We want a caged mini quadcopter in next year's range: a small indoor toy drone in a ball cage that flies, and also rolls along floors, walls and ceilings. It's for people of 14 and up who fly in living rooms and hit things. Plan on 100,000 a year. It has to fit a 135 mm cube in the box and weigh no more than 40 g. I want four minutes of lively flight on a charge, and full-throttle lift of at least one and a half times its weight so it can push itself up a wall. Rolling speed should be about 1 m/s.

It'll get dropped from 1 m onto hard floors, any way up, and should fly again. It should also take a bump into a flat wall at 1 m/s without the blades touching the wall. The pilot must be able to tell front from back in the air. Charging is from our own USB charger, for a single 3.7 V lithium cell, with a keyed two-pole connector at 2 mm pitch. Nobody should have to take anything apart to charge it, but a worn battery must be replaceable with a screwdriver. Our 2.4 GHz transmitter should reach it at 30 m. Another team does the firmware, transmitter and charger.

We're a plastics moulding shop with hand assembly benches, and we buy in the electrical bits. The tool room will run one slide in a mould at most. The bench people change often, so parts that look alike but aren't must be easy to tell apart by eye.

---

**What flying and falling ask for**

I aim at 30 g and size for 35 g. Lift of 1.5 times the weight then means 53 g from all rotors. On a wall, a 30 degree tilt needs 1.15 times the weight and presses the cage on with 0.58 times.

A 1 m fall brings about 0.26 J from the core, which is some 27 g of the total. A springy side of the cage can spread that over 20 mm or so, at an estimated 27 N or less. A stiff spot cannot, and I reckon with about 500 N there. Both forces remain to be tested.

**A cage that turns freely**

A cage fixed to the body protects but cannot roll. A full gimbal rolls any way, but one extra ring of 60 mm radius and 3 by 3 mm section weighs 377 × 9 × 0.00113 = 3.8 g, over a tenth of the aircraft, and needs two more pivots. I hang the core on one cross axle and let the cage turn on it. The controller pitches the core, part of the thrust rolls the ball, and yaw steers it. At 1 m/s a 130 mm ball turns at 1 / (π × 0.13) = 2.4 rev/s, or 147 rpm. No motor or wire crosses to the cage.

**Rotors that fill the ball**

Four 40 mm propellers stand 22 mm from the centre each way, leaving 4 mm between neighbouring discs. Ideal hover power goes inversely with diameter, so 30 mm propellers would take a third more. The tips reach 52.5 mm from the centre and pass about 10 mm inside the struts.

Each propeller sits straight on a 6 by 15 mm coreless motor:

- Hover takes about 0.4 mN m at 23,000 rpm; the motor gives 0.5 mN m continuously.
- Full throttle takes about 0.76 mN m at 31,500 rpm for 17 g of thrust, against a 0.9 mN m peak. It is for bursts only.
- At 0.6 mN m per ampere that is 1.27 A each, or 5.1 A for four. The 250 mAh, 25C cell gives 6.25 A.
- That speed needs 0.0006 × 3,300 + 1.27 × 1.3 = 3.6 V. At 3.3 V the thrust falls to about 15 g each, still 60 g in all.

**A lattice that bends and leaves the mould**

Plain ribs from hub to seam would span about 98 mm each. A football pattern cuts the spans to about 28 mm and leaves windows over 40 mm across, wide enough for two fingers. Struts are 2.1 to 2.8 mm wide and 1.3 mm thick. I estimate 4 to 8% strain on a seam or pentagon landing. Moist PA6 yields near 15%, while ABS would yield well below that strain. Dry from the mould, PA6 yields near 4%, so the halves must be conditioned before packing.

The ball splits across the axle. Each half then opens along the axle without slides and keeps its hub whole; a split along the axle would cut both bearings in two. Five screws close the seam and ten pins locate it. The screw holes and pin sockets are radial slots, so differing shrinkage does not stop the halves meeting.

The cage is 130 mm across. At 120 mm a flat wall on a hexagon would lie only 2 mm from the blades, and would touch them from about 0.6 m/s. The extra 10 mm makes struts of the same section 8% longer and 21% softer. That takes back 2 to 4 of the 5 mm gained in a fall, but cuts the force by a tenth, from 30 to 27 N. Cage and axle gain 0.8 g.

**One steel rod through the core**

With 13.5 N at each end and 49 mm from tip to frame, a 1.8 mm rod sees 13.5 × 49 / 0.573 = 1,150 MPa. That calls for hardened steel: 420 stainless at 48 HRC, which yields near 1,350 MPa. The knurls end about 0.5 mm inside the frame; their notch stress is still to be added, and they must move inward if it governs. A nylon axle at 60 MPa would need to be 4.8 mm thick, no lighter, and with over twice the friction torque. Two steel stubs would put their bending into the frame; a through rod balances it within itself.

The frame is PA6, moulded round two knurled bands of the rod. Each end runs in a blind PA6 sleeve staked into its hub, with 0.2 mm play on diameter and 0.6 mm total end float. In a hub landing the sleeve's floor shears at 500 / (π × 1.8 × 3.4) = 26 MPa. The contact pressure is 500 / 2.54 = 197 MPa, so the floor may dent and add end float; how much must be worked out before release.

**Motor holders without slides**

The frame carries four arms with 8 mm round holders. Each can drops in from above, sits on floor lips, is gripped by three ribs and is caught by two hooks. Windows through the holder let a forked mould pin form the hooks' undersides. Glue would save the hooks, but would add a curing step and make motors hard to replace.

**Packing the core**

The flight board hangs just under the axle, with the cell below it in the belly. The weight therefore lies under the pivot. An EVA foam pad holds the cell down. Canopy and belly are moulded ABS with walls of about 1 mm, because they carry little load and need a good surface. Both part at one rim. Only the belly needs a slide, for its two nose windows.

Green lamps behind those windows, and orange front propellers against black rear ones, show which way it points.

**Wires and charging**

Each motor's two 0.6 mm leads rise beside the can, run in a groove on the arm and are soldered on the board's open underside. The antenna is a wire of about 30 mm under the canopy, near a quarter wave at 2.4 GHz.

The battery plug is also the switch. Its leads are clamped in the tail and have nearly 60 mm free beyond that. The cage is about 41 mm away, so the plug can be drawn out through a window to the charger.

**Building and servicing it**

1. Mould the frame round the axle and press in the motors. Red and blue leads mark a clockwise motor, white and black an anticlockwise one.
2. Screw the board on from below and solder the motor leads.
3. Lay the cell in the belly, fit both shells and drive three screws from below.
4. Connect the plug and press on the propellers. One pip under a blade and under its arm means clockwise, two mean anticlockwise.
5. Stake the sleeves into the cage halves, condition the halves, slide them onto the axle and drive five screws.

All ten screws are 1.4 by 5 mm. A worn cell comes out after the five seam screws and the three shell screws.

**Check against the brief**

- Size: met, 130 mm each way in a 135 mm cube.
- Mass: met on paper, 30 g aimed at and about 35.3 g as the drawn pieces add up, against 40 g.
- Flight time: 0.925 Wh at 11 W is 5 minutes, and 4.2 minutes uses 83% of the charge. Met on paper for the cell, to be tested. But at 11 W each motor gives some 0.54 mN m, over its continuous 0.5, so its heating has to be worked out, and motor, propeller or mass changed if it runs too hot.
- Lift: 60 / 35 = 1.7 times the weight at 3.3 V. Not shown: the thrust is an estimate, and the discs partly blow onto the body, which can use up the 7 g to spare. It must be measured in the cage; under 53 g, propeller or mass must change.
- Rolling at 1 m/s: to be tested.
- Drop from 1 m: to be tested. On a hexagon or fork, dry nylon may keep a slight set, and on a hexagon a flat floor starts only some 6 mm from the blades, so propeller and motor shaft take part of the blow. Nose or tail first, the blades meet the floor after 17 to 23 mm of give, and the cage may give 20 to 33 mm. The blow on blades and shafts must therefore be worked out, and the struts stiffened if they cannot bear it.
- Wall bump at 1 m/s: met on paper, to be tested. On a hexagon a flat wall starts over 6 mm from the blades. A 120 mm cage would give about 2 / 0.6 = 3.3 mm, and the softer 130 mm one gives 3.3 / √0.79 = 3.7 mm, which leaves over 2 mm. In a harder bump the firmware must cut a stopped motor.
- Front and back: marked by lamps and colours; whether they show through the turning cage across a room is to be tested.
- Charging in the cage, and battery change with a screwdriver: met.
- Radio at 30 m: to be tested.
- One slide at most: met.
- 100,000 a year: not shown; mould cavities and bench times are still to be planned.
- Look-alikes told apart: propellers, arms and motors are marked, and the cage halves differ by their pins, but the propellers' pips are only 1 mm across and 0.25 mm high. To be tested at the bench.

Further points stay open. Windows that let fingers reach the plug also let them reach the blades. The firmware team must therefore keep the motors locked after plugging in until the pilot arms them from the transmitter, and lock them again once it has lain still at zero throttle for two seconds, because a hand then goes in to pull the plug. A lock at touchdown would stop it rolling along the floor. Blades that are safe to touch in flight are missed. They must be softer, with rounded edges and tips, and the present 0.4 mm edge has room for a radius of only 0.2 mm. The grade, the blade's thickness and the hub's grip on the shaft have to be worked out together, then tried at full speed on a dummy finger and again for thrust before release. The model still has the harder blades without rounded edges and tips. The core hangs an estimated 10 to 15 degrees nose up without thrust, so it must be held level while the sensors zero.

design.py (build123d, millimetres) builds the pieces and their assembly, and ends with product, the parts list, where each made piece names the folder of its shop programs. Its other words: bodies: what moves as one, the first standing still; joins: how the copies of a body hold; joints: a tree, each at 0 in the pose drawn; rolls: how it runs on the floor; cables: drawn only; order: each copy with the way it comes from, and how far; show: about six seconds of the product at work; set: formed after fitting; along: threaded on before the wire is fixed; yearly: how many are made in a year; spec: the ratings, loads, sizes and flows of such a product; drives: what moves each axis; balances: it walks, flies, swims or balances. Part 1 of 2:

FILE: design.py
"""A mini quadcopter that hangs on a cross axle inside a rolling ball cage."""
import functools
import math

from build123d import *


# The core's pieces share one origin, the middle of the axle: X along the axle, the nose toward -Y.
DRAFT, FINE_DRAFT = 1, 0.6

# Screws: one size throughout, tapping 1.4 x 5 for plastics
SCREW_D, SCREW_L, SCREW_HEAD_D, SCREW_HEAD_H = 1.4, 5, 2.7, 1.1
PILOT_D, CLEAR_D, BOSS_D = 1.1, 1.6, 3

# Cage half: Z along the axle, the seam at z = 0
CAGE_D, SECTORS = 130, 5
CAGE_R = CAGE_D / 2
DOME_R, DOME_Z, SKIRT = 62.5, 1.3, 12  # the middle of the struts: a ball that runs out in a cone
STRUT_T, STRUT_FLARE, STRUT_DRAFT, NODE_BLEND = 1.3, 0.3, 0.06, 1.1
SPOKE_W, FORK_W, CROSS_W, LEG_W = 2.1, 2.4, 2.8, 2.5
RING_AT, FORK_AT, CROSS_AT = 23, 49, 68.3  # degrees from the axle
CROSS_SPREAD, FOOT_SPREAD = 22.5, 13.3  # degrees each side of a sector's middle
HUB_D, HUB_BORE, HUB_Z = 9.6, 3.8, 62.6
HUB_SINK_D, HUB_LAND = 4.9, 1.4  # the recess in which the sleeve's head lies
PAD_H, PAD_W, PAD_SPREAD = 1.8, 2.5, 12.2
SEAM_SCREW_R, SEAM_BOSS_H = 62.2, 3.7
PIN_R, PIN_SPREAD, PIN_BOSS_D, PIN_BOSS_H = 62.7, 10.4, 3.2, 2.2
PIN_D, PIN_L, PIN_PLAY, SEAM_SLOT = 1.2, 1.8, 0.2, 0.5  # sockets and screw holes are radial slots, for the halves' shrinkage
AXLE_Z, CORE_PITCH = CAGE_R * math.cos(math.radians(180 / SECTORS - FOOT_SPREAD)), 4

# Axle and hub sleeves
AXLE_D, AXLE_L, AXLE_CHAMFER = 1.8, 122, 0.3
KNURL_FROM, KNURL_TO = 7, 11.6  # a diamond knurl each side of the middle, round which the frame is moulded
PIVOT_PLAY, END_FLOAT = 0.2, 0.6
SLEEVE_D, SLEEVE_L, FLANGE_D, FLANGE_T = 3.3, 12, 6.4, 1.8
STAKE_D, STAKE_T, SPIGOT_PLAY = 4.7, 0.7, 0.2  # the spigot's head as staked
DISH_D, DISH_DEPTH = 2.8, 0.5
SLEEVE_RIB_L, SLEEVE_RIB_R, SLEEVE_RIB_T = 8, 2.7, 0.9
SLEEVE_TURNS = (150, 30)
THRUST_Z = (AXLE_L + END_FLOAT) / 2 - HUB_Z  # the bore's floor; the sleeve is solid from there to its head

# Motor: coreless 0615, its origin in the middle of the can's front face
MOTOR_AT, MOTOR_Z = 22, 7
MOTOR_D, MOTOR_L, SHAFT_D, SHAFT_OUT = 6, 15, 0.8, 4.6
CAN_T, CAP_T, MAGNET_D, MAGNET_L, BELL_D, BELL_T = 0.3, 1.2, 4, 9.5, 5.1, 0.35

# Propeller: its origin in the middle of the hub's lower face
PROP_D, PROP_GAP, PROP_HUB_D, PROP_HUB_H, BLADE_Z = 40, 0.6, 3.5, 7.4, 4.6
BLADE_T, BLADE_EDGE = 0.7, 0.4
ROOT_PITCH, TIP_PITCH = 31, 15
PROP_FLATS = SHAFT_D - 0.1  # the bore is square: its flats yield to the shaft, and the hub is hardly stretched
CHORDS = [(1.1, 2.2), (3, 3.3), (6, 5.2), (9, 6.3), (12, 6.7), (15, 6.5), (17.5, 5.7), (19, 4.4), (19.7, 2.9), (PROP_D / 2, 1.4)]  # radius, width
# Pips under each blade and under its arm pair them off, one for clockwise and two for anticlockwise
PIP_D, PIP_H, PIP_PITCH, BLADE_PIP_R, ARM_PIP_R = 1, 0.25, 1.8, 5, 21.7
# name: side in X, side in Y, hand (1: anticlockwise from above), angle of the blades
ROTORS = {"front left": (1, -1, -1, 40), "front right": (-1, -1, 1, 139), "rear right": (-1, 1, -1, 35), "rear left": (1, 1, 1, 145)}

# Frame
SEAM_Z, FRAME_Z, PLATE_Z = -2, -5.2, -4  # the shells' seam, the arms' underside, the top of the tails
ARM_R, ARM_ROOT, ARM_W = MOTOR_AT * math.sqrt(2), 12, 3
WIRE_D, WIRE_WAY, WIRE_BEND, GROOVE_Z = 0.6, 1.4, 1.9, -3.6
HOLDER_D, HOLDER_Z, LIP_Z, CHEEK_Z, CHEEK_FRONT = 8, -11, 4.8, 9, 1.4
HOOK_W, HOOK_BARB, HOOK_GAP, WINDOW_DRAFT = 1.8, 0.4, 0.25, 2.2
SEAT_Z, HOOK_Z = MOTOR_Z - MOTOR_L, MOTOR_Z + HOOK_GAP
FLOOR_T, FLOOR_BORE, SLIT_TOP_W = 0.9, 4, 3.2
BORE_PLAY, BORE_DRAFT, GRIP_PRESS, GRIP_W, GRIP_TURNS = 0.2, 0.8, 0.2, 0.6, (0, 150, -150)  # two ribs stand beside the slit, where the can hardly spreads the hooks
DUCT_L, DUCT_W, DUCT_WALL, DUCT_Z = 6.3, 3.3, 0.9, -10.5
GUSSET = [(-DUCT_L, -1.2), (-4.5, 2.8), (-3, 7.2), (-1.2, CHEEK_Z)]
RAIL_IN, RAIL_OUT, RAIL_TOP, RAIL_END, RAIL_KNEE, ARCH_Y = 9.6, 12.2, 2, 12.4, 8, 7.6  # two rails that arch over the board's ears
BRIDGE_Z, BRIDGE_W, BRIDGE_FOOT = -1, 5.6, 0.5  # the bridge that joins them and is moulded round the axle
BRIDGE_SLOT_L, BRIDGE_SLOT_W, COLLAR_D = 13, 3.2, 3.4  # it is open over the sensor, and has a collar under each knurl
REST_X, REST_W = 11.8, 4  # where the mould carries the axle outside the rails
TAIL_W = 1.4

# Flight board, lamps, cell, foam, socket and plug
BOARD_Z, BOARD_T, BOARD_W, BOARD_FRONT, BOARD_REAR = -3.4, 0.8, 18.6, -16, 19.7
BOARD_TAIL_W, BOARD_TAIL_Y, BOARD_EAR_D, BOARD_CORNER, BOARD_NOTCH_D = 16.6, 16.4, 3.8, 0.8, 5.5
EAR_X, EAR_Y = (RAIL_IN + RAIL_OUT) / 2, 5.2
BOARD_SCREWS = [(EAR_X, -EAR_Y), (-EAR_X, EAR_Y)]  # the other two ears only bear on the rails
PAD_X, PAD_Y, PAD_PITCH, PAD_HOLE = 7.2, 8.9, 1.8, 0.6  # plated holes: a motor's leads go in from above and are soldered on the open underside
ANTENNA_AT = (0.3, -13.5)
LAMP_W, LAMP_T, LAMP_H, LAMP_LEG, LAMP_PITCH, LAMP_HOLE = 3, 2, 4, 0.5, 2.54, 0.9  # rectangular LED 2 x 3 x 4
LAMP_Y, LAMP_DROP = -14.7, 2  # it hangs on its legs between the nose window and the cell
CELL_W, CELL_L, CELL_T, CELL_Y, CELL_PLAY = 17, 25, 8, -13.2, 0.3  # pouch cell 801725
CELL_HEAD_W, CELL_HEAD_L, CELL_HEAD_Z, CELL_HEAD_T = 12, 2, 1.8, 4.4  # its protection circuit, taped onto the end
FOAM_W, FOAM_T, FOAM_CORNER = 10, 3, 1  # drawn free; the cell squeezes it by a third when the belly is screwed on
SOCKET_W, SOCKET_L, SOCKET_H, SOCKET_Y, SOCKET_WALL, SOCKET_KEY = 6.2, 7, 4, 15.1, 0.6, 0.8
POLE_PITCH, POLE_D, POLE_HOLE, POLE_Y = 2, 0.8, 1, 14.1
ANCHOR_PITCH, ANCHOR_Y = 4.6, 18.4  # the two anchor legs at the middle of the socket's length, soldered through the board
PLUG_IN, PLUG_GRIP, LEAD_D = 4.5, 7, 1.1  # leads of 24 AWG
MOUTH_Y, POLE_Z, SOCKET_Z = SOCKET_Y + SOCKET_L, BOARD_Z - SOCKET_H / 2, BOARD_Z - SOCKET_H

# Shells. Half outlines (x, y) run from behind the tail to the nose.
WALL, CANOPY_WALL, TAIL_Y = 1, 0.95, 21
RIM = [(12.7, 24), (13.4, 15), (14.3, 2), (15, -8), (14.5, -13.5), (12.3, -17), (7.4, -19.2), (0, -20)]
CANOPY_LEVELS = [
    (SEAM_Z, RIM),
    (3.5, [(12.4, 24), (12.9, 15), (13.6, 2), (14.6, -8), (14.1, -13.3), (11.9, -16.6), (7.2, -18.7), (0, -19.5)]),
    (9.5, [(11.9, 24), (12, 15), (12.1, 2), (13.2, -8), (12.8, -12.6), (10.8, -15.5), (6.6, -17.5), (0, -18.2)]),
]
ROOF = [(-23, 0.6, 2), (-17, 5.1, 2), (-11, 7, 1.8), (-4, 7.6, 1.2), (4, 7.7, 0.6), (11, 6.9, 0.5), (18, 5, 0.3), (26, 3.2, 0.2)]  # y, height, fall to the side
ROOF_HALF_W, SHOULDER_R, RELIEF = 17, 2.4, 0.3
BAND = [(7.4, -22), (7.4, -16), (6.6, -10.5), (9.2, -0.5), (11, 1.5), (10.4, 5.5), (5, 7.5)]
BROW = [(6, -22), (8.2, -22), (8.2, -17), (9.8, -13.5), (11.5, -6), (10.6, -5.6), (8.9, -13.2), (7, -16.5)]  # a bead each side of the band; it runs on down the belly
RIDGE = [(12.2, 2.2), (13.1, 2.2), (12, 16.5), (11.3, 16.5)]  # along each shoulder, from the axle's slot to the outer fin
CHEVRON_Y, CHEVRON_PITCH, CHEVRONS, CHEVRON_HALF_W, CHEVRON_SWEEP, CHEVRON_W = -12.4, 1.6, 4, 5.6, 2, 0.9
SPINE = [(0.8, 2), (2.4, 6), (2.9, 19.6)]
EYE = [(1.7, -5.6), (3.2, -5.4), (5, -1.8), (7.4, 3.2), (6.5, 3.7), (2.9, -1.4)]
VENT = [(5.6, 10.8), (9, 10.9), (9.8, 12.6), (6.6, 12.5)]
FINS = [(11.7, 16, 20.6, 5.9), (3.3, 14, 17.4, 7.5)]  # x, foot, tip, height
FIN_T = 0.95
AXLE_SLOT_W, AXLE_SLOT_Z = 3.4, 3
CRADLE_W, CRADLE_PLAY = SOCKET_W + 0.4, 0.1  # the socket lies on two ledges of the belly, under a tongue of the canopy
CHANNEL_W, CHANNEL_H, CLAMP_YS, CLAMP_GAP = 3, 1.3, (18, 20), 0.9  # under it the cell's leads cross two ribs that clamp them against it
BELLY_Z, SHELF_Y, BROW_Z = -14.35, 15.6, -3.6
BELLY_LEVELS = [
    (BELLY_Z, [(10.2, 24), (10.5, 15), (10.8, 2), (11, -8), (10.8, -12.3), (9.7, -15.3), (6.5, -16.6), (0, -17)]),
    (-11, [(11.9, 24), (12.5, 15), (13.3, 2), (13.8, -8), (13.4, -12.8), (11.5, -16), (7.2, -17.9), (0, -18.5)]),
    (-7, [(12.5, 24), (13.2, 15), (14.1, 2), (14.75, -8), (14.25, -13.3), (12.1, -16.7), (7.4, -18.8), (0, -19.5)]),
    (SEAM_Z, RIM),
]
FACE_Y, FACE_SLOPE, FACE_HALF_W, FACE_SPLAY = -18.3, 14, 7, 15
WINDOW_X, WINDOW_Z, WINDOW_W, WINDOW_H = 3.9, -8.8, 2.5, 3.1
NOSE_SCREW, WELL_D = (0, -17.6), 3
TAIL_SCREWS = [(10.5, 18.3), (-10.5, 18.3)]
RIB_T, GUIDE_YS, GUIDE_Z, STOP_X, TAB_Y, SHELL_PLAY = 0.95, (-10, 0, 9), -9, 6.8, -8, 0.2
PILOT_TOP = 3.1  # the bosses are cored nearly to the roof
CELL_Z, CELL_END, BOARD_TOP = BELLY_Z + WALL, CELL_Y + CELL_L, BOARD_Z + BOARD_T

UP = (Align.CENTER, Align.CENTER, Align.MIN)
AHEAD = (Align.CENTER, Align.MIN, Align.MIN)
DOWN = (Align.CENTER, Align.CENTER, Align.MAX)


def tan(degrees):
    return math.tan(math.radians(degrees))


def polar(r, degrees):
    return r * math.cos(math.radians(degrees)), r * math.sin(math.radians(degrees))


def flat(points, plane=Plane.XY):
    """A face through the points of a plane."""
    area = sum(a[0] * b[1] - b[0] * a[1] for a, b in zip(points, [*points[1:], points[0]]))
    return Face(Wire.make_polygon([plane.from_local_coords(p) for p in (points if area > 0 else points[::-1])]))


def box_outline(x0, x1, y0, y1):
    return [(x0, y0), (x1, y0), (x1, y1), (x0, y1)]


def both_sides(half):
    return [*half, *((-x, y) for x, y in half[::-1] if x)]


def grown(points, by):
    """The polygon with each side moved outward."""
    way = math.copysign(1, sum(a[0] * b[1] - b[0] * a[1] for a, b in zip(points, [*points[1:], points[0]])))
    corners = [Vector(p) for p in points]
    normals = [(b - a).normalized().cross(Vector(0, 0, way)) for a, b in zip(corners, [*corners[1:], corners[0]])]
    return [tuple(p + (m + n) * (by / (1 + m.dot(n))))[:2] for p, m, n in zip(corners, [normals[-1], *normals], normals)]


def drafted(points, *heights, widest=None, draft=DRAFT):
    """An upright prism that has the outline at one height, the first if not given, and draws in from there."""
    widest = heights[0] if widest is None else widest
    rings = [[(x, y, z) for x, y in grown(points, -abs(z - widest) * tan(draft))] for z in heights]
    sides = [[a[k - 1], a[k], b[k], b[k - 1]] for a, b in zip(rings, rings[1:]) for k in range(len(points))]
    return Solid(Shell([Face(Wire.make_polygon(corners)) for corners in (rings[0], *sides, rings[-1])]))


def across(points, half, plane=Plane.YZ):
    """A profile drawn in the plane, run out to both sides of it."""
    return Solid.extrude(flat(points, plane.offset(-half)), plane.z_dir * 2 * half)


def turned(points, at=(0, 0)):
    """A body of revolution about an upright axis, from (radius, height) points."""
    return Solid.revolve(flat(points, Plane.XZ), 360, Axis.Z).moved(Pos(*at))


def post(at, d, foot, tip, draft=DRAFT):
    """A round post or core pin, d across at its tip."""
    return turned([(0, foot), (d / 2 + abs(tip - foot) * tan(draft), foot), (d / 2, tip), (0, tip)], at)


def pips(hand, first):
    """The radii at which the pips of that hand stand."""
    return [first + k * PIP_PITCH for k in range(2 if hand > 0 else 1)]


def pip():
    """It hangs under the face z = 0."""
    return turned([(0, 0.1), (PIP_D / 2 + 0.1, 0.1), (PIP_D / 2 - PIP_H, -PIP_H), (0, -PIP_H)])


# ---------------------------------------------------------------- cage

def dome(lift):
    """All that lies inside the struts' middle surface, lifted outward by so much."""
    r = DOME_R + lift
    knee, crown = polar(r, SKIRT), polar(r, 50)
    with BuildPart() as solid:
        with BuildSketch(Plane.XZ):
            with BuildLine():
                Polyline((0, DOME_Z + r), (0, 0), (knee[0] + (knee[1] + DOME_Z) * tan(SKIRT), 0), (knee[0], knee[1] + DOME_Z))
                ThreePointArc((knee[0], knee[1] + DOME_Z), (crown[0], crown[1] + DOME_Z), (0, DOME_Z + r))
            make_face()
        revolve(axis=Axis.Z)
    return solid.part.rotate(Axis.Z, 8)


def node(from_axle, around):
    high, out = polar(1, from_axle)
    return Vector(*polar(out, around), high)


def strut_side(way, inward, width, lift):
    """Where a strut's middle lies, the surface's normal there, the way into the window, and how far the flank stands off at that lift.
    The flanks are bevelled so that the outer one draws out of the cavity and the inner one off the core."""
    slope = min(math.degrees(math.acos(way.Z)), 90 - SKIRT)
    normal = node(slope, math.degrees(math.atan2(way.Y, way.X)))
    side = (inward - normal * inward.dot(normal)).normalized()
    flare = max(STRUT_FLARE, (STRUT_DRAFT - math.copysign(1, lift) * side.Z) / normal.Z) if width else 0
    return way * (DOME_R / way.dot(normal)) + Vector(0, 0, DOME_Z) + normal * lift, normal, side, width / 2 - flare * abs(lift)


def window_outline(nodes, widths, lift):
    """The rim of a window between nodes that run anticlockwise, with a blend at each node."""
    count = len(nodes)
    inward = [nodes[k].cross(nodes[(k + 1) % count]).normalized() for k in range(count)]
    corners = []
    for k in range(count):
        at, _, m, a = strut_side(nodes[k], inward[k - 1], widths[k - 1], lift)
        _, _, n, b = strut_side(nodes[k], inward[k], widths[k], lift)
        corners.append(at + (m * (a - b * m.dot(n)) + n * (b - a * m.dot(n))) / (1 - m.dot(n) ** 2))
    sides = []
    for k in range(count):
        ends = [(c - Vector(0, 0, DOME_Z)).normalized() for c in (corners[k], corners[(k + 1) % count])]
        start, end = (w - inward[k] * w.dot(inward[k]) for w in ends)
        trim = NODE_BLEND / DOME_R / (end - start).length
        spots = [strut_side((start + (end - start) * (trim + (1 - 2 * trim) * i / 6)).normalized(), inward[k], widths[k], lift) for i in range(7)]
        sides.append([at + side * off for at, _, side, off in spots])
    return Wire([edge for k in range(count) for edge in (Edge.make_bezier(sides[k - 1][-1], corners[k], sides[k][0]), Edge.make_spline(sides[k], parameters=list(range(7))))])


def window(nodes, widths):
    middle, reach = sum(nodes, Vector()).normalized(), STRUT_T / 2 + 0.12
    rims = [window_outline(nodes, widths, lift) for lift in (-reach, 0, reach)]
    return Solid.make_loft([Vertex(*middle * 0.5 * DOME_R), *rims, Vertex(*middle * 1.7 * DOME_R)], ruled=True)


@functools.cache
def lattice():
    """Half a football: five triangles round the hub, five hexagons, five pentagons and five half openings at the seam."""
    step = 360 / SECTORS
    cross = lambda sector, side: node(CROSS_AT, sector * step + side * CROSS_SPREAD)
    foot = lambda sector, side: (node(90, sector * step + side * FOOT_SPREAD) * 1.25 - cross(sector, side) * 0.25).normalized()
    ring, fork = ([node(at, k * step) for k in range(2)] for at in (RING_AT, FORK_AT))
    windows = [
        window([node(0, 0), ring[0], ring[1]], [SPOKE_W] * 3),
        window([ring[0], fork[0], cross(0, 1), cross(1, -1), fork[1], ring[1]], [SPOKE_W, FORK_W, CROSS_W, FORK_W, SPOKE_W, SPOKE_W]),
        window([fork[0], cross(0, -1), foot(0, -1), foot(0, 1), cross(0, 1)], [FORK_W, LEG_W, 0, LEG_W, FORK_W]),
        window([cross(0, 1), foot(0, 1), foot(1, -1), cross(1, -1)], [LEG_W, 0, LEG_W, CROSS_W]),
    ]
    with BuildPart() as half:
        add(dome(STRUT_T / 2))
        add(dome(-STRUT_T / 2), mode=Mode.SUBTRACT)
        with PolarLocations(0, SECTORS):
            add(windows, mode=Mode.SUBTRACT)
        add(turned([(0, HUB_Z), (HUB_D / 2 - 0.2, HUB_Z), (HUB_D / 2, HUB_Z + 1), (HUB_D / 2 - 0.2, CAGE_R - 0.6), (HUB_D / 2 - 0.9, CAGE_R), (0, CAGE_R)]))
        add(turned([(0, HUB_Z), (HUB_BORE / 2 + 0.3, HUB_Z), (HUB_BORE / 2, HUB_Z + 0.3), (HUB_BORE / 2, HUB_Z + HUB_LAND),
                    (HUB_SINK_D / 2, HUB_Z + HUB_LAND), (HUB_SINK_D / 2, CAGE_R), (0, CAGE_R)]), mode=Mode.SUBTRACT)
        with BuildSketch():  # seam pads
            with PolarLocations(0, SECTORS):
                add(pad_outline())
        extrude(amount=PAD_H)
    return half.part


def pad_outline():
    out, inner = CAGE_R, CAGE_R - PAD_W
    with BuildSketch() as pad:
        with BuildLine():
            ThreePointArc(polar(out, -FOOT_SPREAD), (out, 0), polar(out, FOOT_SPREAD))
            ThreePointArc(polar(inner, -PAD_SPREAD), (inner, 0), polar(inner, PAD_SPREAD))
            for side in (1, -1):
                Polyline(polar(out, side * FOOT_SPREAD), polar(out - 1.2, side * FOOT_SPREAD), polar(out - 1.4, side * PAD_SPREAD), polar(inner, side * PAD_SPREAD))
        make_face()
    return pad.sketch


SEAM_SCREWS = [polar(SEAM_SCREW_R, k * 360 / SECTORS) for k in range(SECTORS)]
SEAM_PINS = [polar(PIN_R, k * 360 / SECTORS + side * PIN_SPREAD) for k in range(SECTORS) for side in (1, -1)]


def make_cage_pin_half():
    pin = [(0, PAD_H), (PIN_BOSS_D / 2, PAD_H), (PIN_BOSS_D / 2 + PAD_H * tan(DRAFT), 0), (PIN_D / 2, 0), (PIN_D / 2, 0.3 - PIN_L), (PIN_D / 2 - 0.2, -PIN_L), (0, -PIN_L)]
    with BuildPart() as half:
        add(lattice())
        add([post(at, BOSS_D + SEAM_SLOT, 0, PAD_H) for at in SEAM_SCREWS] + [turned(pin, at) for at in SEAM_PINS])
        with BuildSketch():
            with PolarLocations(SEAM_SCREW_R, SECTORS):
                SlotCenterToCenter(SEAM_SLOT, CLEAR_D)
        extrude(amount=PAD_H, mode=Mode.SUBTRACT)
    return half.part


def make_cage_boss_half():
    with BuildPart() as half:
        add(lattice())
        add([post(at, BOSS_D, 0, SEAM_BOSS_H) for at in SEAM_SCREWS] + [post(at, PIN_BOSS_D, 0, PIN_BOSS_H) for at in SEAM_PINS])
        with BuildSketch():
            with PolarLocations(SEAM_SCREW_R, SECTORS):
                Circle(PILOT_D / 2)
            for side in (1, -1):
                with PolarLocations(PIN_R, SECTORS, side * PIN_SPREAD):
                    SlotCenterToCenter(SEAM_SLOT, PIN_D + PIN_PLAY)
        extrude(amount=SEAM_BOSS_H, mode=Mode.SUBTRACT)
    return half.part


def sleeve(spigot):
    """The cage's plain bearing. z = 0 is the flange's face against the hub. The floor of the bore has the shape of the axle's end, so that its whole section bears."""
    bore, seat = (AXLE_D + PIVOT_PLAY) / 2, AXLE_D / 2 - AXLE_CHAMFER
    with BuildPart() as one:
        add(post((0, 0), SLEEVE_D, -FLANGE_T, -SLEEVE_L, FINE_DRAFT))
        Cylinder(FLANGE_D / 2, FLANGE_T, align=DOWN)
        add(turned([(0, 0), *spigot]))
        add(drafted(box_outline(bore, SLEEVE_RIB_R, -SLEEVE_RIB_T / 2, SLEEVE_RIB_T / 2), -FLANGE_T, -SLEEVE_RIB_L, draft=FINE_DRAFT))
        add(turned([(0, THRUST_Z), (seat, THRUST_Z), (bore, THRUST_Z + seat - bore), (bore, 0.3 - SLEEVE_L), (bore + 0.2, -SLEEVE_L), (0, -SLEEVE_L)]), mode=Mode.SUBTRACT)
    return one.part


def make_hub_sleeve():
    """As staked: the spigot fills the hub's bore, and its dished head lies in the recess."""
    shank, head, top = HUB_BORE / 2, STAKE_D / 2, HUB_LAND + STAKE_T
    return sleeve([(shank, 0), (shank, HUB_LAND), (head, HUB_LAND), (head, top - 0.2), (head - 0.2, top), (DISH_D / 2, top), (DISH_D / 8, top - DISH_DEPTH), (0, top - DISH_DEPTH)])


def make_axle():
    """Its two knurls are drawn plain"""
    with BuildPart() as axle:
        Cylinder(AXLE_D / 2, AXLE_L, rotation=(0, 90, 0))
        chamfer(axle.edges().filter_by(GeomType.CIRCLE), AXLE_CHAMFER)
    return axle.part


# ---------------------------------------------------------------- frame

ARM_TURNS = [math.degrees(math.atan2(sy, sx)) for sx, sy, _, _ in ROTORS.values()]


def holder_window(top):
    """The blade that comes up through a holder: it leaves the two windows, and its tip forms the hooks."""
    half = lambda z: HOOK_W / 2 + 0.15 + (HOOK_Z - z) * tan(WINDOW_DRAFT)
    return across([(-half(HOLDER_Z), HOLDER_Z), (half(HOLDER_Z), HOLDER_Z), (half(top), top), (-half(top), top)], HOLDER_D, Plane.XZ)


def lead_way(z):
    """Half the width of the way that a motor's leads take."""
    return WIRE_WAY / 2 + abs(z - PLATE_Z) * tan(FINE_DRAFT if z > PLATE_Z else WINDOW_DRAFT)


def holder_slit():
    """The slit behind the can, in which the leads rise to the arm."""
    slit = both_sides([*((lead_way(z), z) for z in (HOLDER_Z, PLATE_Z, SEAM_Z)), (SLIT_TOP_W / 2, CHEEK_Z)])
    return across(slit, DUCT_L) & drafted(box_outline(DUCT_WALL - DUCT_L, 0, -HOLDER_D, HOLDER_D), HOLDER_Z, PLATE_Z, CHEEK_Z, widest=PLATE_Z, draft=-FINE_DRAFT)


def lead_groove():
    """The groove on top of an arm, in which they run on to the board."""
    groove = both_sides([*((lead_way(z), z) for z in (GROOVE_Z, SEAM_Z)), (SLIT_TOP_W / 2, CHEEK_Z)])
    return Solid.extrude(flat(groove, Plane.YZ.offset(-HOLDER_D / 2)), (ARM_ROOT - ARM_R, 0, 0))


def arm():
    """One arm along X, with its motor holder on the origin."""
    outer, bore, rib, seat, hook = HOLDER_D / 2, MOTOR_D / 2, (MOTOR_D - GRIP_PRESS) / 2, SEAT_Z, HOOK_Z
    wall = lambda z: outer - abs(z - PLATE_Z) * tan(FINE_DRAFT)
    with BuildPart() as one:
        add(turned([(0, HOLDER_Z), (wall(HOLDER_Z), HOLDER_Z), (outer, PLATE_Z), (wall(CHEEK_Z), CHEEK_Z), (0, CHEEK_Z)]))
        add(drafted(box_outline(-DUCT_L, -2, -DUCT_W / 2, DUCT_W / 2), DUCT_Z, PLATE_Z, CHEEK_Z - 2, widest=PLATE_Z, draft=FINE_DRAFT))
        add(across([(-DUCT_L - 1, GUSSET[0][1] - 1), *GUSSET, (-DUCT_L - 1, CHEEK_Z)], HOLDER_D, Plane.XZ), mode=Mode.SUBTRACT)
        add(across([(CHEEK_FRONT + 0.4, LIP_Z), (HOLDER_D, LIP_Z), (HOLDER_D, CHEEK_Z), (CHEEK_FRONT, CHEEK_Z)], HOLDER_D, Plane.XZ), mode=Mode.SUBTRACT)
        add(drafted(box_outline(ARM_ROOT - ARM_R, -outer, -ARM_W / 2, ARM_W / 2), FRAME_Z, PLATE_Z, SEAM_Z, widest=PLATE_Z))
        # the bore, the floor on which the can seats, three ribs that grip it and two hooks that catch it
        add(turned([(0, HOLDER_Z), (bore + 0.2, HOLDER_Z), (bore + 0.1, seat - FLOOR_T), (FLOOR_BORE / 2, seat - FLOOR_T), (FLOOR_BORE / 2, seat), (0, seat)]), mode=Mode.SUBTRACT)
        add(holder_window(PLATE_Z), mode=Mode.SUBTRACT)
        add(post((0, 0), 2 * bore + BORE_PLAY, CHEEK_Z, seat, BORE_DRAFT) - holder_window(hook), mode=Mode.SUBTRACT)
        add(post((0, 0), 2 * bore, PLATE_Z - 1, hook, FINE_DRAFT) & holder_window(hook), mode=Mode.SUBTRACT)
        grip = turned([(bore + 0.45, seat - 0.4), (rib, seat - 0.4), (rib, LIP_Z - 1.6), (bore + 0.45, LIP_Z - 0.4)])
        grip &= drafted(box_outline(0, HOLDER_D, -GRIP_W / 2, GRIP_W / 2), seat - FLOOR_T, LIP_Z, draft=BORE_DRAFT)
        add([grip.rotate(Axis.Z, turn) for turn in GRIP_TURNS])
        barbs = turned([(bore + 0.5, hook), (bore - HOOK_BARB, hook), (bore - HOOK_BARB, hook + 0.3), (bore + 0.5, CHEEK_Z - 0.1)])
        add(barbs & across(box_outline(-HOLDER_D, HOLDER_D, hook - 1, CHEEK_Z), HOOK_W / 2))
        # the leads' way: up the slit behind the can, then along the groove in the arm
        add(holder_slit(), mode=Mode.SUBTRACT)
        add(lead_groove(), mode=Mode.SUBTRACT)
    return one.part


def under_bridge():
    """The room for the board: between the rails' feet up to its top, and on up to the bridge and its collars."""
    half = [(BOARD_W / 2, BOARD_TOP), (BOARD_W / 2 - BRIDGE_FOOT, BRIDGE_Z)]
    arch = both_sides([(ARCH_Y + (BOARD_TOP - FRAME_Z) * tan(3), FRAME_Z), (ARCH_Y, BOARD_TOP)])
    vault = across(both_sides(half), BRIDGE_W, Plane.XZ) & drafted(box_outline(-20, 20, -BRIDGE_W / 2 - 0.6, BRIDGE_W / 2 + 0.6), BOARD_TOP, BRIDGE_Z, draft=3)
    collars = Solid.make_cylinder(COLLAR_D / 2, 2 * RAIL_OUT, Plane.YZ.offset(-RAIL_OUT))
    return [across(arch, 20) & drafted(box_outline(-RAIL_OUT - 1.5, RAIL_OUT + 1.5, -20, 20), FRAME_Z, BOARD_TOP, draft=3), vault - collars]


def bridge_slot(*heights):
    """The opening in the bridge, narrowest at the axle."""
    return drafted(box_outline(-BRIDGE_SLOT_L / 2, BRIDGE_SLOT_L / 2, -BRIDGE_SLOT_W / 2, BRIDGE_SLOT_W / 2), *heights, widest=0, draft=-3)


def axle_rests(reach):
    """Two ridges of the mould, up to the middle of the axle. Each leaves a shallow recess in its rail."""
    return [drafted(box_outline(side * REST_X, side * reach, -REST_W / 2, REST_W / 2), PLATE_Z, 0, draft=3) for side in (1, -1)]


@functools.cache
def frame_body():
    """The frame before the axle's room is taken out of it."""
    side_view = both_sides([(RAIL_END, FRAME_Z), (RAIL_END, SEAM_Z), (RAIL_KNEE, RAIL_TOP)])
    inside = drafted(box_outline(-RAIL_IN, RAIL_IN, -20, 20), FRAME_Z, PLATE_Z, RAIL_TOP, widest=PLATE_Z, draft=-DRAFT)
    with BuildPart() as frame:
        add(across(side_view, 20) & drafted(box_outline(-RAIL_OUT, RAIL_OUT, -20, 20), FRAME_Z, PLATE_Z, RAIL_TOP, widest=PLATE_Z))
        with PolarLocations(ARM_R, len(ROTORS), 45):
            add(arm())
            add(lead_groove(), mode=Mode.SUBTRACT)
        add(inside, mode=Mode.SUBTRACT)
        add(drafted(box_outline(-EAR_X, EAR_X, -BRIDGE_W / 2, BRIDGE_W / 2), BOARD_TOP, RAIL_TOP))
        add([post(at, BOSS_D, BOARD_TOP, RAIL_TOP) for at in BOARD_SCREWS])
        add([*under_bridge(), *(post(at, PILOT_D, BOARD_TOP, RAIL_TOP, 0) for at in BOARD_SCREWS)], mode=Mode.SUBTRACT)
        add([bridge_slot(BOARD_TOP, 0, RAIL_TOP), *axle_rests(RAIL_OUT + 1)], mode=Mode.SUBTRACT)
        with BuildSketch(Plane.XY.offset(FRAME_Z)):  # two tails, which the shell screws clamp
            for x, y in TAIL_SCREWS:
                with Locations((x, (RAIL_END + y) / 2)):
                    Rectangle(TAIL_W, y - RAIL_END + 1)
            with Locations(*TAIL_SCREWS):
                Circle(BOSS_D / 2)
                Circle(CLEAR_D / 2, mode=Mode.SUBTRACT)
        extrude(amount=PLATE_Z - FRAME_Z)
        add([Pos(*polar(at, turn), FRAME_Z) * pip() for turn, (_, _, hand, _) in zip(ARM_TURNS, ROTORS.values()) for at in pips(hand, ARM_PIP_R)])
    return frame.part


def make_frame():
    with BuildPart() as frame:
        add(frame_body())
        add(make_axle(), mode=Mode.SUBTRACT)
    return frame.part


# ---------------------------------------------------------------- shells

def shell_outline(half, z, inset):
    line = Edge.make_spline([(x, y, z) for x, y in both_sides(half)])
    spots = [k / 32 for k in range(33)]
    points = [line.position_at(t) + line.tangent_at(t).cross(Vector(0, 0, 1)) * inset for t in spots]
    points = [Vector(p.X, half[0][1], z) if k in (0, 32) else p for k, p in enumerate(points)]
    return Wire([Edge.make_spline(points, parameters=spots), Edge.make_line(points[-1], points[0])])


@functools.cache
def hood(inset):
    """The canopy's smooth body, set in by so much; it runs on past the tail."""
    arches, heights = [], Edge.make_spline([(0, y, z) for y, z, _ in ROOF])
    for y, z, fall in ROOF:
        along = heights.tangent_at(Vector(0, y, z))
        y, z = y + inset * along.Z, z - inset * along.Y
        left, right = Vector(-ROOF_HALF_W, y, z - fall), Vector(ROOF_HALF_W, y, z - fall)
        low = [Vector(p.X, y, SEAM_Z - 3) for p in (right, left)]
        arches.append(Wire([Edge.make_three_point_arc(left, (0, y, z), right), *Wire.make_polygon([right, *low, left], close=False).edges()]))
    with BuildPart() as body:
        add(Solid.make_loft([shell_outline(half, z, inset) for z, half in CANOPY_LEVELS]))
        add(Solid.make_loft(arches), mode=Mode.INTERSECT)
        fillet(body.edges().filter_by(lambda e: e.position_at(0.5).Z > SEAM_Z + 1).sort_by(SortBy.LENGTH)[-1], SHOULDER_R - inset)
    return body.part


def before_tail(inset):
    return across([(-30, SEAM_Z), (TAIL_Y - inset, SEAM_Z), (TAIL_Y - inset - 14 * tan(DRAFT), SEAM_Z + 14), (-30, SEAM_Z + 14)], 30)


def axle_slots():
    """One in each side of the canopy, open to the rim."""
    half, top = AXLE_SLOT_W / 2, AXLE_SLOT_Z
    return across(both_sides([(half + (top - SEAM_Z) * tan(3), SEAM_Z), (half, top - 0.5), (half - 0.5, top)]), 20)


def fin(x, foot, tip, high):
    profile = [(foot - 3, 2), (tip + 0.15, 2), (tip, high - 0.3), (tip - 0.3, high), (tip - 1, high), (foot, high - 1.5), (foot - 3, high - 2)]
    return across(profile, 30) & drafted(box_outline(x - FIN_T / 2, x + FIN_T / 2, 0, 30), 0, 9, widest=9, draft=-FINE_DRAFT)


def shell_tab(side):
    x = RIM[3][0] - WALL - SHELL_PLAY
    profile = [(x - 1.2, SEAM_Z - 1.3), (x - 0.3, SEAM_Z - 1.3), (x, SEAM_Z - 0.7), (x, SEAM_Z), (x + 0.6, SEAM_Z), (x + 0.6, 9), (x - 1.2, 9)]
    return across([(side * u, z) for u, z in profile], 5, Plane.XZ.offset(-TAB_Y)) & drafted(box_outline(-20, 20, TAB_Y - RIB_T / 2, TAB_Y + RIB_T / 2), SEAM_Z - 2, 9, draft=-FINE_DRAFT)


def socket_tongue():
    """It closes the belly's notch over the socket."""
    return drafted(box_outline(-SOCKET_W / 2, SOCKET_W / 2, TAIL_Y - CANOPY_WALL, TAIL_Y), SEAM_Z, BOARD_Z + CRADLE_PLAY, draft=FINE_DRAFT)


def make_canopy():
    chevron = lambda y: both_sides([(0, y), (CHEVRON_HALF_W, y + CHEVRON_SWEEP), (CHEVRON_HALF_W, y + CHEVRON_SWEEP - CHEVRON_W), (0, y - CHEVRON_W)])
    raised = [drafted(outline, 2, 10, draft=0) for outline in (both_sides(SPINE), *(chevron(CHEVRON_Y - k * CHEVRON_PITCH) for k in range(CHEVRONS)))]
    pair = lambda outline, *heights: [drafted([(side * x, y) for x, y in outline], *heights) for side in (1, -1)]
    openings = [drafted([(side * x, y) for x, y in hole], 4.5, 10, draft=-DRAFT) for hole in (EYE, VENT) for side in (1, -1)]
    # screw bosses, and two tabs that centre the belly
    corners = [drafted(box_outline(math.copysign(abs(x) - BOSS_D / 2 - 0.1, x), math.copysign(15, x), y - BOSS_D / 2 - 0.1, TAIL_Y - CANOPY_WALL / 2), SEAM_Z, 9, draft=-FINE_DRAFT) for x, y in TAIL_SCREWS]
    web = drafted(box_outline(-BOSS_D / 2, BOSS_D / 2, -25, NOSE_SCREW[1]), SEAM_Z, 9, draft=-FINE_DRAFT)
    inside = [post(NOSE_SCREW, BOSS_D + 0.4, 9, SEAM_Z).fuse(web), *corners, shell_tab(1), shell_tab(-1)]
    pilots = [post(NOSE_SCREW, PILOT_D, SEAM_Z, PILOT_TOP, 0), *(post(at, PILOT_D, PLATE_Z, PILOT_TOP, 0) for at in TAIL_SCREWS)]
    with BuildPart() as canopy:
        add(hood(0) & before_tail(0))
        add(hood(-RELIEF) & drafted(both_sides(BAND), SEAM_Z, 10).fuse(*pair(BROW, SEAM_Z, 10)))
        add([hood(-2 * RELIEF) & Part(raised + pair(RIDGE, 2, 10)), *(fin(side * x, *rest) for x, *rest in FINS for side in (1, -1))])
        add(hood(CANOPY_WALL) & before_tail(CANOPY_WALL), mode=Mode.SUBTRACT)
        add([hood(CANOPY_WALL / 2) & Part(inside), *(post(at, BOSS_D - 0.1, SEAM_Z, PLATE_Z) for at in TAIL_SCREWS)])
        add([part & across(box_outline(-30, 30, PLATE_Z, SEAM_Z), 30) for part in inside[-2:]] + [socket_tongue()])
        add([*openings, axle_slots(), *pilots], mode=Mode.SUBTRACT)
    return canopy.part


def belly_skin(inset):
    return Solid.make_loft([shell_outline(half, z, inset * steep) for (z, half), steep in zip(BELLY_LEVELS, (1.5, 1.12, 1.02, 1))])


def nose_recess(inset):
    """The face under the brow, and the well of the nose screw."""
    face = lambda z: FACE_Y + inset + (BROW_Z - z) * tan(FACE_SLOPE)
    wide = lambda z: FACE_HALF_W + inset + (BROW_Z - z) * tan(FACE_SPLAY)
    levels = (BELLY_Z - 1, BROW_Z + 2 * inset)
    return [Solid.make_loft([flat(both_sides([(wide(z), face(z)), (wide(z) + 1.5, -25)]), Plane.XY.offset(z)).outer_wire() for z in levels]),
            post(NOSE_SCREW, WELL_D + 2 * inset, *levels, FINE_DRAFT)]


@functools.cache
def tub(inset):
    """The belly's body, set in by so much: a shelf at the tail, and a recessed face under the brow, which stands proud outside."""
    floor, shelf = BELLY_Z + inset, FRAME_Z - WALL + inset
    with BuildPart() as body:
        add(belly_skin(inset))
        if not inset:
            add(belly_skin(-RELIEF) & drafted(box_outline(-BROW[1][0], BROW[1][0], -25, 0), SEAM_Z, WINDOW_Z - WINDOW_H))
        add(across([(-30, floor), (SHELF_Y - 2.5 - 0.4 * inset, floor), (SHELF_Y - 0.3 - inset, BELLY_Z + 2.2 + 0.4 * inset), (SHELF_Y - inset, shelf),
                    (TAIL_Y - inset - 0.1, shelf), (TAIL_Y - inset, SEAM_Z), (-30, SEAM_Z)], 30), mode=Mode.INTERSECT)
        for recess in nose_recess(inset):
            add(recess, mode=Mode.SUBTRACT)
    return body.part


def nose_windows():
    with BuildPart() as windows:
        with BuildSketch(Plane.XZ.offset(-LAMP_Y + 0.7)):
            with Locations((WINDOW_X, WINDOW_Z), (-WINDOW_X, WINDOW_Z)):
                RectangleRounded(WINDOW_W, WINDOW_H, 0.6)
        extrude(amount=6)
    return windows.part


def cradle(wall, front, rear, top):
    """The trough in the tail, grown by a wall: two ledges for the socket, and between them the channel of the cell's leads."""
    ledge, floor = SOCKET_Z - CRADLE_PLAY - wall, SOCKET_Z - CHANNEL_H - wall
    inner, outer = CHANNEL_W / 2 + wall, CRADLE_W / 2 + wall
    half = [(inner, floor), (inner + (ledge - floor) * tan(3), ledge), (outer, ledge), (outer + (top - ledge) * tan(3), top)]
    return Solid.extrude(flat(both_sides(half), Plane.XZ.offset(-front)), (0, rear - front, 0))


def belly_gaps():
    """The notches in which the arms lie, and the room in the cradle. All are open to the rim."""
    half = ARM_W / 2 + SHELL_PLAY
    notch = drafted(box_outline(ARM_ROOT + 2, ARM_ROOT + 11, -half, half), FRAME_Z, SEAM_Z, draft=-3)
    return [*(notch.rotate(Axis.Z, turn) for turn in ARM_TURNS), cradle(0, POLE_Y, 25, SEAM_Z) & drafted(box_outline(-20, 20, POLE_Y, 25), SEAM_Z, BELLY_Z, draft=3)]


def make_belly():
    with BuildPart() as belly:
        add(tub(0))
        add(cradle(WALL, SOCKET_Y, TAIL_Y, FRAME_Z - WALL / 2) & drafted(box_outline(-20, 20, 0, TAIL_Y - 0.2), FRAME_Z, BELLY_Z))
        add(tub(WALL), mode=Mode.SUBTRACT)
        # ribs between which the cell lies
        ribs = [box_outline(side * (CELL_W / 2 + CELL_PLAY), side * 20, y - RIB_T / 2, y + RIB_T / 2) for y in GUIDE_YS for side in (1, -1)]
        ribs += [box_outline(side * STOP_X - RIB_T / 2, side * STOP_X + RIB_T / 2, *ends) for side in (1, -1) for ends in ((-25, CELL_Y - CELL_PLAY), (CELL_END + CELL_PLAY, 25))]
        add(tub(WALL / 2) & Part([drafted(rib, GUIDE_Z, BELLY_Z, draft=-FINE_DRAFT) for rib in ribs]))
        holes = [post(NOSE_SCREW, CLEAR_D, BROW_Z, SEAM_Z, 0), *(post(at, CLEAR_D, FRAME_Z - WALL, FRAME_Z, 0) for at in TAIL_SCREWS)]
        add([*belly_gaps(), nose_windows(), *holes], mode=Mode.SUBTRACT)
        clamps = [box_outline(-CHANNEL_W / 2 - WALL / 2, CHANNEL_W / 2 + WALL / 2, y - RIB_T / 2, y + RIB_T / 2) for y in CLAMP_YS]
        add([drafted(rib, SOCKET_Z - CHANNEL_H - WALL / 2, SOCKET_Z - CLAMP_GAP, draft=10) for rib in clamps])
    return belly.part


# ---------------------------------------------------------------- rotors

def blade_slope(r):
    return tan(ROOT_PITCH + (TIP_PITCH - ROOT_PITCH) * r / (PROP_D / 2))


def blade_section(r, width):
    """Flat below and cambered above; the leading edge is the high one."""
    at = lambda y, lift: Vector(r, y, BLADE_Z + y * blade_slope(r) + lift)
    half, low = width / 2, -BLADE_EDGE / 2
    back = Edge.make_three_point_arc(at(half, -low), at(0, low + BLADE_T * min(1, 0.6 + width / 8) / math.cos(math.atan(blade_slope(r)))), at(-half, -low))
    return Wire([back, *Wire.make_polygon([at(-half, -low), at(-half, low), at(half, low), at(half, -low)], close=False).edges()])


def propeller(hand):
    r, shoulder = PROP_HUB_D / 2, PROP_HUB_H - PROP_HUB_D / 2
    marks = [Pos(at, 0, BLADE_Z - BLADE_EDGE / 2) * Rot(math.degrees(math.atan(blade_slope(at))), 0, 0) * pip() for at in pips(hand, BLADE_PIP_R)]
    blade = Solid.make_loft([blade_section(*row) for row in CHORDS]).fuse(*marks)
    with BuildPart() as prop:
        with BuildSketch(Plane.YZ):
            with BuildLine():
                Polyline((0, PROP_HUB_H), (0, 0), (r - 0.1, 0), (r, BLADE_Z - 1.1), (r, shoulder))
                RadiusArc((r, shoulder), (0, PROP_HUB_H), -r)
            make_face()
        revolve(axis=Axis.Z)
        with PolarLocations(0, 2):
            add(blade if hand > 0 else blade.mirror(Plane.XZ))
        with BuildSketch():
            Rectangle(PROP_FLATS, PROP_FLATS)
        extrude(amount=SHAFT_OUT - PROP_GAP, mode=Mode.SUBTRACT)
        Cone(PROP_FLATS / 2 + 0.35, PROP_FLATS / 2 - 0.05, 0.4, align=UP, mode=Mode.SUBTRACT)
    return prop.part


def make_propeller_ccw():
    return propeller(1)


def make_propeller_cw():
    return propeller(-1)


# ---------------------------------------------------------------- bought parts

def make_motor_stator():
    """Can, end cap, and the magnet on its tube with a bush at each end."""
    r, inner, bush = MOTOR_D / 2, MOTOR_D / 2 - CAN_T, SHAFT_D / 2 + 0.02
    foot = -1.5 - MAGNET_L
    with BuildPart() as stator:
        Cylinder(r, MOTOR_L, align=DOWN)
        chamfer(stator.edges().filter_by(GeomType.CIRCLE), 0.2)
        add(turned([(0, 0), (bush, 0), (bush, -1.5), (0.6, -1.5), (0.6, foot + 1.5), (bush, foot + 1.5), (bush, foot), (MAGNET_D / 2, foot), (MAGNET_D / 2, -1.5),
                    (1.1, -1.5), (1.1, -0.5), (inner, -0.5), (inner, CAP_T - MOTOR_L), (0, CAP_T - MOTOR_L)]), mode=Mode.SUBTRACT)
    return stator.part


def make_motor_rotor():
    """Shaft, bell winding and commutator."""
    r, bell, floor, end = SHAFT_D / 2, BELL_D / 2, -1.7 - MAGNET_L, CAP_T - MOTOR_L + 0.05
    with BuildPart() as rotor:
        add(turned([(0, SHAFT_OUT), (r - 0.1, SHAFT_OUT), (r, SHAFT_OUT - 0.1), (r, floor), (bell - BELL_T, floor), (bell - BELL_T, -1.2), (bell, -1.2),
                    (bell, floor - 0.9), (0.6, floor - 0.9), (0.6, end), (0, end)]))
    return rotor.part


def make_screw():
    with BuildPart() as screw:
        add(turned([(0, -SCREW_L), (0.15, -SCREW_L), (SCREW_D / 2, 1.1 - SCREW_L), (SCREW_D / 2, 0), (SCREW_HEAD_D / 2, 0), (SCREW_HEAD_D / 2, 0.65), (0.95, SCREW_HEAD_H), (0, SCREW_HEAD_H)]))
        with Locations((0, 0, SCREW_HEAD_H)):
            Box(1.5, 0.35, 0.6, align=DOWN, mode=Mode.SUBTRACT)
            Box(0.35, 1.5, 0.6, align=DOWN, mode=Mode.SUBTRACT)
    return screw.part


def make_cell():
    with BuildPart() as cell:
        Box(CELL_W, CELL_L, CELL_T, align=AHEAD)
        fillet(cell.edges().filter_by(Axis.Y), 1.5)
        chamfer(cell.faces().filter_by(Axis.Y).edges(), 0.15)
        with Locations((0, CELL_L, CELL_HEAD_Z)):
            Box(CELL_HEAD_W, CELL_HEAD_L, CELL_HEAD_T, align=AHEAD)
    return cell.part


def plug_nose():
    """Two corners are cut off, so that it goes in one way only."""
    w, h = SOCKET_W / 2 - SOCKET_WALL, SOCKET_H / 2 - SOCKET_WALL
    return across(both_sides([(w - SOCKET_KEY, -h), (w, SOCKET_KEY - h), (w, h)]), PLUG_IN / 2, Plane.XZ.offset(PLUG_IN / 2))


def pole_pins():
    """Two solid pins, bent up behind the socket and through the board."""
    heel = POLE_Y - SOCKET_Y - SOCKET_L
    with BuildPart() as pins:
        with GridLocations(POLE_PITCH, 0, 2, 1):
            with Locations((0, heel + 0.1, 0)):
                Cylinder(POLE_D / 2, -heel - 0.9, rotation=(-90, 0, 0), align=UP)
            with Locations((0, heel, -POLE_D / 2 - 0.1)):
                Cylinder(POLE_D / 2 + 0.02, SOCKET_H / 2 + BOARD_T + 1.3, align=UP)
    return pins.part


def make_battery_socket():
    """Its origin is the middle of the mouth, which faces +Y."""
    with BuildPart() as socket:
        Box(SOCKET_W, SOCKET_L, SOCKET_H, align=(Align.CENTER, Align.MAX, Align.CENTER))
        add(plug_nose(), mode=Mode.SUBTRACT)
        add(pole_pins())
        with Locations((0, ANCHOR_Y - MOUTH_Y, SOCKET_H / 2)), GridLocations(ANCHOR_PITCH, 0, 2, 1):
            Cylinder(POLE_D / 2, BOARD_T + 0.8, align=UP)
    return socket.part


def make_battery_plug():
    """About the origin of its socket. The grip stands out behind the tail, where two fingers pull it."""
    with BuildPart() as plug:
        Box(SOCKET_W, PLUG_GRIP, SOCKET_H, align=(Align.CENTER, Align.MIN, Align.CENTER))
        chamfer(plug.edges().filter_by(Axis.Y), 0.5)
        add(plug_nose())
        add(pole_pins(), mode=Mode.SUBTRACT)
    return plug.part


def make_nose_lamp():
    """Its origin is on the board's underside, between the legs."""
    with BuildPart() as lamp:
        with Locations((0, 0, -LAMP_DROP)):
            Box(LAMP_W, LAMP_T, LAMP_H, align=DOWN)
            with GridLocations(LAMP_PITCH, 0, 2, 1):
                Box(LAMP_LEG - 0.1, LAMP_LEG, LAMP_DROP + BOARD_T + 0.8, align=UP)
    return lamp.part


# ---------------------------------------------------------------- board and foam

LAMPS = [(side * WINDOW_X, LAMP_Y) for side in (1, -1)]


def lead_hole(sx, sy, pole):
    """Where a motor's lead goes through the board. pole: 1 is plus."""
    return sx * PAD_X, sy * (PAD_Y - pole * PAD_PITCH / 2)


def make_flight_board():
    with BuildPart() as board:
        with BuildSketch() as outline:
            add(flat(both_sides([(BOARD_W / 2, BOARD_FRONT), (BOARD_W / 2, BOARD_TAIL_Y - 1.5), (BOARD_TAIL_W / 2, BOARD_TAIL_Y), (BOARD_TAIL_W / 2, BOARD_REAR)])))
            with Locations((0, EAR_Y), (0, -EAR_Y)):
                SlotCenterToCenter(2 * EAR_X, BOARD_EAR_D)
            fillet(outline.vertices().filter_by(lambda v: abs(v.X) < BOARD_W / 2 + 0.01), BOARD_CORNER)
            with Locations(NOSE_SCREW):
                Circle(BOARD_NOTCH_D / 2, mode=Mode.SUBTRACT)
            with Locations(*BOARD_SCREWS):
                Circle(CLEAR_D / 2, mode=Mode.SUBTRACT)
            for y, pitch in ((POLE_Y, POLE_PITCH), (ANCHOR_Y, ANCHOR_PITCH)):
                with Locations((0, y)), GridLocations(pitch, 0, 2, 1):
                    Circle(POLE_HOLE / 2, mode=Mode.SUBTRACT)
            with Locations(*LAMPS), GridLocations(LAMP_PITCH, 0, 2, 1):
                Circle(LAMP_HOLE / 2, mode=Mode.SUBTRACT)
            with Locations(*(lead_hole(sx, sy, pole) for sx, sy, _, _ in ROTORS.values() for pole in (1, -1))):
                Circle(PAD_HOLE / 2, mode=Mode.SUBTRACT)
        extrude(amount=BOARD_T)
    return board.part


def make_foam_pad():
    with BuildPart() as pad:
        with BuildSketch():
            RectangleRounded(FOAM_W, FOAM_W, FOAM_CORNER)
        extrude(amount=FOAM_T)
    return pad.part

# ---------------------------------------------------------------- assembly

core = Pos(0, 0, AXLE_Z) * Rot(CORE_PITCH, 0, 0)

if __name__ == "__main__":
    left, right = (Plane((0, 0, AXLE_Z), (0, 0, 1), (side, 0, 0)).location for side in (1, -1))
    motors = [core * Pos(sx * MOTOR_AT, sy * MOTOR_AT, MOTOR_Z) for sx, sy, _, _ in ROTORS.values()]
    props = [place * Pos(0, 0, PROP_GAP) * Rot(0, 0, turn) for place, (_, _, _, turn) in zip(motors, ROTORS.values())]
    screw, bearing, stator, rotor = make_screw(), make_hub_sleeve(), make_motor_stator(), make_motor_rotor()
    cw, ccw, lamp = make_propeller_cw(), make_propeller_ccw(), make_nose_lamp()
    assembly = Compound(children=[
        core * make_frame(),  # Frame-1
        core * make_canopy(),  # Canopy-1
        core * make_belly(),  # Belly-1
        core * make_axle(),  # Axle-1
        left * make_cage_boss_half(),  # Cage boss half-1
        right * make_cage_pin_half(),  # Cage pin half-1
        *[half * Pos(0, 0, HUB_Z) * Rot(0, 0, turn) * bearing for half, turn in zip((left, right), SLEEVE_TURNS)],  # Hub sleeve
        *[right * Pos(*at, PAD_H) * screw for at in SEAM_SCREWS],  # Seam screw
        *[place * stator for place in motors],  # Motor stator
        *[place * rotor for place in motors],  # Motor rotor
        props[0] * cw,  # Front propeller CW-1
        props[1] * ccw,  # Front propeller CCW-1
        props[2] * cw,  # Rear propeller CW-1
        props[3] * ccw,  # Rear propeller CCW-1
        core * Pos(0, 0, BOARD_Z) * make_flight_board(),  # Flight board-1
        *[core * Pos(*at, BOARD_Z) * Rot(180, 0, 0) * screw for at in BOARD_SCREWS],  # Board screw
        *[core * Pos(*at, BOARD_Z) * lamp for at in LAMPS],  # Nose lamp
        core * Pos(0, MOUTH_Y, POLE_Z) * make_battery_socket(),  # Battery socket-1
        core * Pos(0, MOUTH_Y, POLE_Z) * make_battery_plug(),  # Battery plug-1
        core * Pos(0, 0, BOARD_Z - FOAM_T) * make_foam_pad(),  # Foam pad-1
        core * Pos(0, CELL_Y, CELL_Z) * make_cell(),  # Battery-1
        core * Pos(*NOSE_SCREW, BROW_Z) * Rot(180, 0, 0) * screw,  # Shell screw-1
        *[core * Pos(*at, FRAME_Z - WALL) * Rot(180, 0, 0) * screw for at in TAIL_SCREWS],  # Shell screw
    ])


def spot(*point):
    """A point of the core, in the product's frame."""
    return tuple((core * Pos(*point)).position)


def way(*direction):
    return tuple(Vector(*direction).rotate(Axis.X, CORE_PITCH))


def on_core(*points):
    return [["core", spot(*point), way(*direction)] for point, direction in points]


def motor_lead(sx, sy, pole):
    """From the end cap down, up the duct, along the arm's groove, and over into its hole in the board. pole: 1 is plus."""
    out, side, up, cap = Vector(sx, sy, 0).normalized(), Vector(sx, -sy, 0).normalized(), Vector(0, 0, 1), SEAT_Z
    run = [(-0.8, cap, -up), (-2.7, cap - 1.95, -out), (-4.6, cap, up), (-4.6, -4.4, up), (-6.5, -2.5, -out), (-12.7, -2.5, -out)]
    points = [(out * (ARM_R + r) + side * (pole * WIRE_WAY / 4) + up * z, direction) for r, z, direction in run]
    hole, (x, y) = Vector(*lead_hole(sx, sy, pole), BOARD_TOP), polar(1, 30 if pole > 0 else 12)
    onward = Vector(-sx * x, -sy * y)
    return on_core(*points, (hole + (up - onward) * WIRE_BEND, onward), (hole, -up))


def battery_lead(pole):
    """From the cell's head through the clamp under the socket, in a loop up behind the tail, and round into the plug. pole: 1 is plus, which runs beside minus."""
    x, z = pole * CHANNEL_W / 4, SOCKET_Z - LEAD_D / 2
    loop = [((-4.2, 24.8, -8.3), (-0.9, 0.1, 0.1), (-0.6, 1.4, -0.5)), ((-7.6, 24.4, -4), (0.1, -0.2, 0.9), (-0.9, 1.1, -0.6)),
            ((-0.9, 24.1, 4.2), (1, 0, 0.1), (-1, 1.4, -1.3)), ((5.1, 23.6, -5.3), (0.1, 0.4, -1), (-0.7, 1.4, -0.9)),
            ((4.2, 29.2, -12.3), (-0.5, 1, -0.2), (-1.6, 0.4, 0.1)), ((1.6, 32.9, -8.8), (-0.3, -0.1, 1), (-2, 0, -0.1))]
    points = [(Vector(at) + Vector(beside) * (pole > 0), direction) for at, direction, beside in loop]
    return on_core(((x, CELL_END + CELL_HEAD_L, z), (0, 1, 0)), ((x, TAIL_Y, z), (0, 1, 0)), *points, ((-pole * POLE_PITCH / 2, MOUTH_Y + PLUG_GRIP, POLE_Z), (0, -1, 0)))


ORANGE, BLACK, MOTOR = "#ff7a08 plastic", "black plastic", "coreless brushed motor 0615, 3.7 V 4 W"
ABOVE, BELOW, BEHIND = way(0, 0, 1), way(0, 0, -1), way(0, 1, 0)
PROPELLERS = ["Front propeller CW-1", "Front propeller CCW-1", "Rear propeller CW-1", "Rear propeller CCW-1"]
SPIN = lambda turns: {f"{name} rotor": hand * 360 * turns for name, (_, _, hand, _) in ROTORS.items()}

product = {
    "name": "Caged mini quadcopter, toy drone",
    "yearly": 100000,
    "pieces": {
        "Frame": {"folder": "frame", "material": "PA6", "finish": BLACK},
        "Canopy": {"folder": "canopy", "material": "ABS", "finish": "#fb5f0c plastic"},
        "Belly": {"folder": "belly", "material": "ABS", "finish": "#fb5f0c plastic"},
        "Axle": {"folder": "axle", "material": "stainless steel 420", "finish": "stainless steel"},
        "Cage boss half": {"folder": "cage_boss_half", "material": "PA6", "finish": ORANGE},
        "Cage pin half": {"folder": "cage_pin_half", "material": "PA6", "finish": ORANGE},
        "Hub sleeve": {"folder": "hub_sleeve", "material": "PA6", "finish": "#fb5f0c plastic", "set": True},
        "Front propeller CW": {"folder": "propeller_cw", "material": "PA6", "finish": ORANGE},
        "Front propeller CCW": {"folder": "propeller_ccw", "material": "PA6", "finish": ORANGE},
        "Rear propeller CW": {"folder": "propeller_cw", "material": "PA6", "finish": BLACK},
        "Rear propeller CCW": {"folder": "propeller_ccw", "material": "PA6", "finish": BLACK},
        "Flight board": {"folder": "flight_board", "material": "FR4", "finish": "green"},
        "Foam pad": {"folder": "foam_pad", "material": "foam", "finish": "black foam"},
        "Motor stator": {"bought": MOTOR, "material": "steel", "finish": "nickel", "grams": 1.45},
        "Motor rotor": {"bought": MOTOR, "material": "copper", "finish": "copper", "grams": 0.35},
        "Battery": {"bought": "LiPo battery 801725, 3.7 V 0.25 Ah 25C, with protection circuit and PTC thermistor", "material": "lithium polymer", "finish": "aluminium", "grams": 6.5},
        "Battery socket": {"bought": "battery socket, right-angle, 2 solid pins at 2 mm and 2 anchor legs, keyed, 9 A", "material": "PA6", "finish": "white plastic", "grams": 0.2},
        "Battery plug": {"bought": "battery plug, 2 poles at 2 mm, keyed, 9 A", "material": "PA6", "finish": "white plastic", "grams": 0.25},
        "Nose lamp": {"bought": "rectangular LED 2 x 3 x 4, green, diffused, 2.1 V 20 mA", "material": "epoxy", "finish": "#1c5a2a plastic", "grams": 0.06},
        "Seam screw": {"bought": "TAPPING 1.4x5", "finish": "blackened steel"},
        "Board screw": {"bought": "TAPPING 1.4x5", "finish": "blackened steel"},
        "Shell screw": {"bought": "TAPPING 1.4x5", "finish": "blackened steel"},
    },
    "bodies": {
        "core": ["Frame-1"],
        "cage": ["Cage boss half-1", "Cage pin half-1", "Hub sleeve-1", "Hub sleeve-2", *[f"Seam screw-{k + 1}" for k in range(SECTORS)]],
        **{f"{name} rotor": [f"Motor rotor-{k + 1}", PROPELLERS[k]] for k, name in enumerate(ROTORS)},
    },
    "joins": [
        ["Frame-1", "Axle-1", "overmould"],
        ["Hub sleeve-1", "Cage boss half-1", "stake"],
        ["Hub sleeve-2", "Cage pin half-1", "stake"],
        *[[f"Motor stator-{k + 1}", "Frame-1", how] for k in range(4) for how in ("press", "snap")],
        *[[PROPELLERS[k], f"Motor rotor-{k + 1}", "press"] for k in range(4)],
        *[[copy, "Flight board-1", "solder"] for copy in ("Battery socket-1", "Nose lamp-1", "Nose lamp-2")],
        ["Battery plug-1", "Battery socket-1", "press"],  # a hand's push fit, held by its sprung contacts
        ["Foam pad-1", "Flight board-1", "glue"],  # self-adhesive; the pad holds the cell down between the belly's ribs
    ],
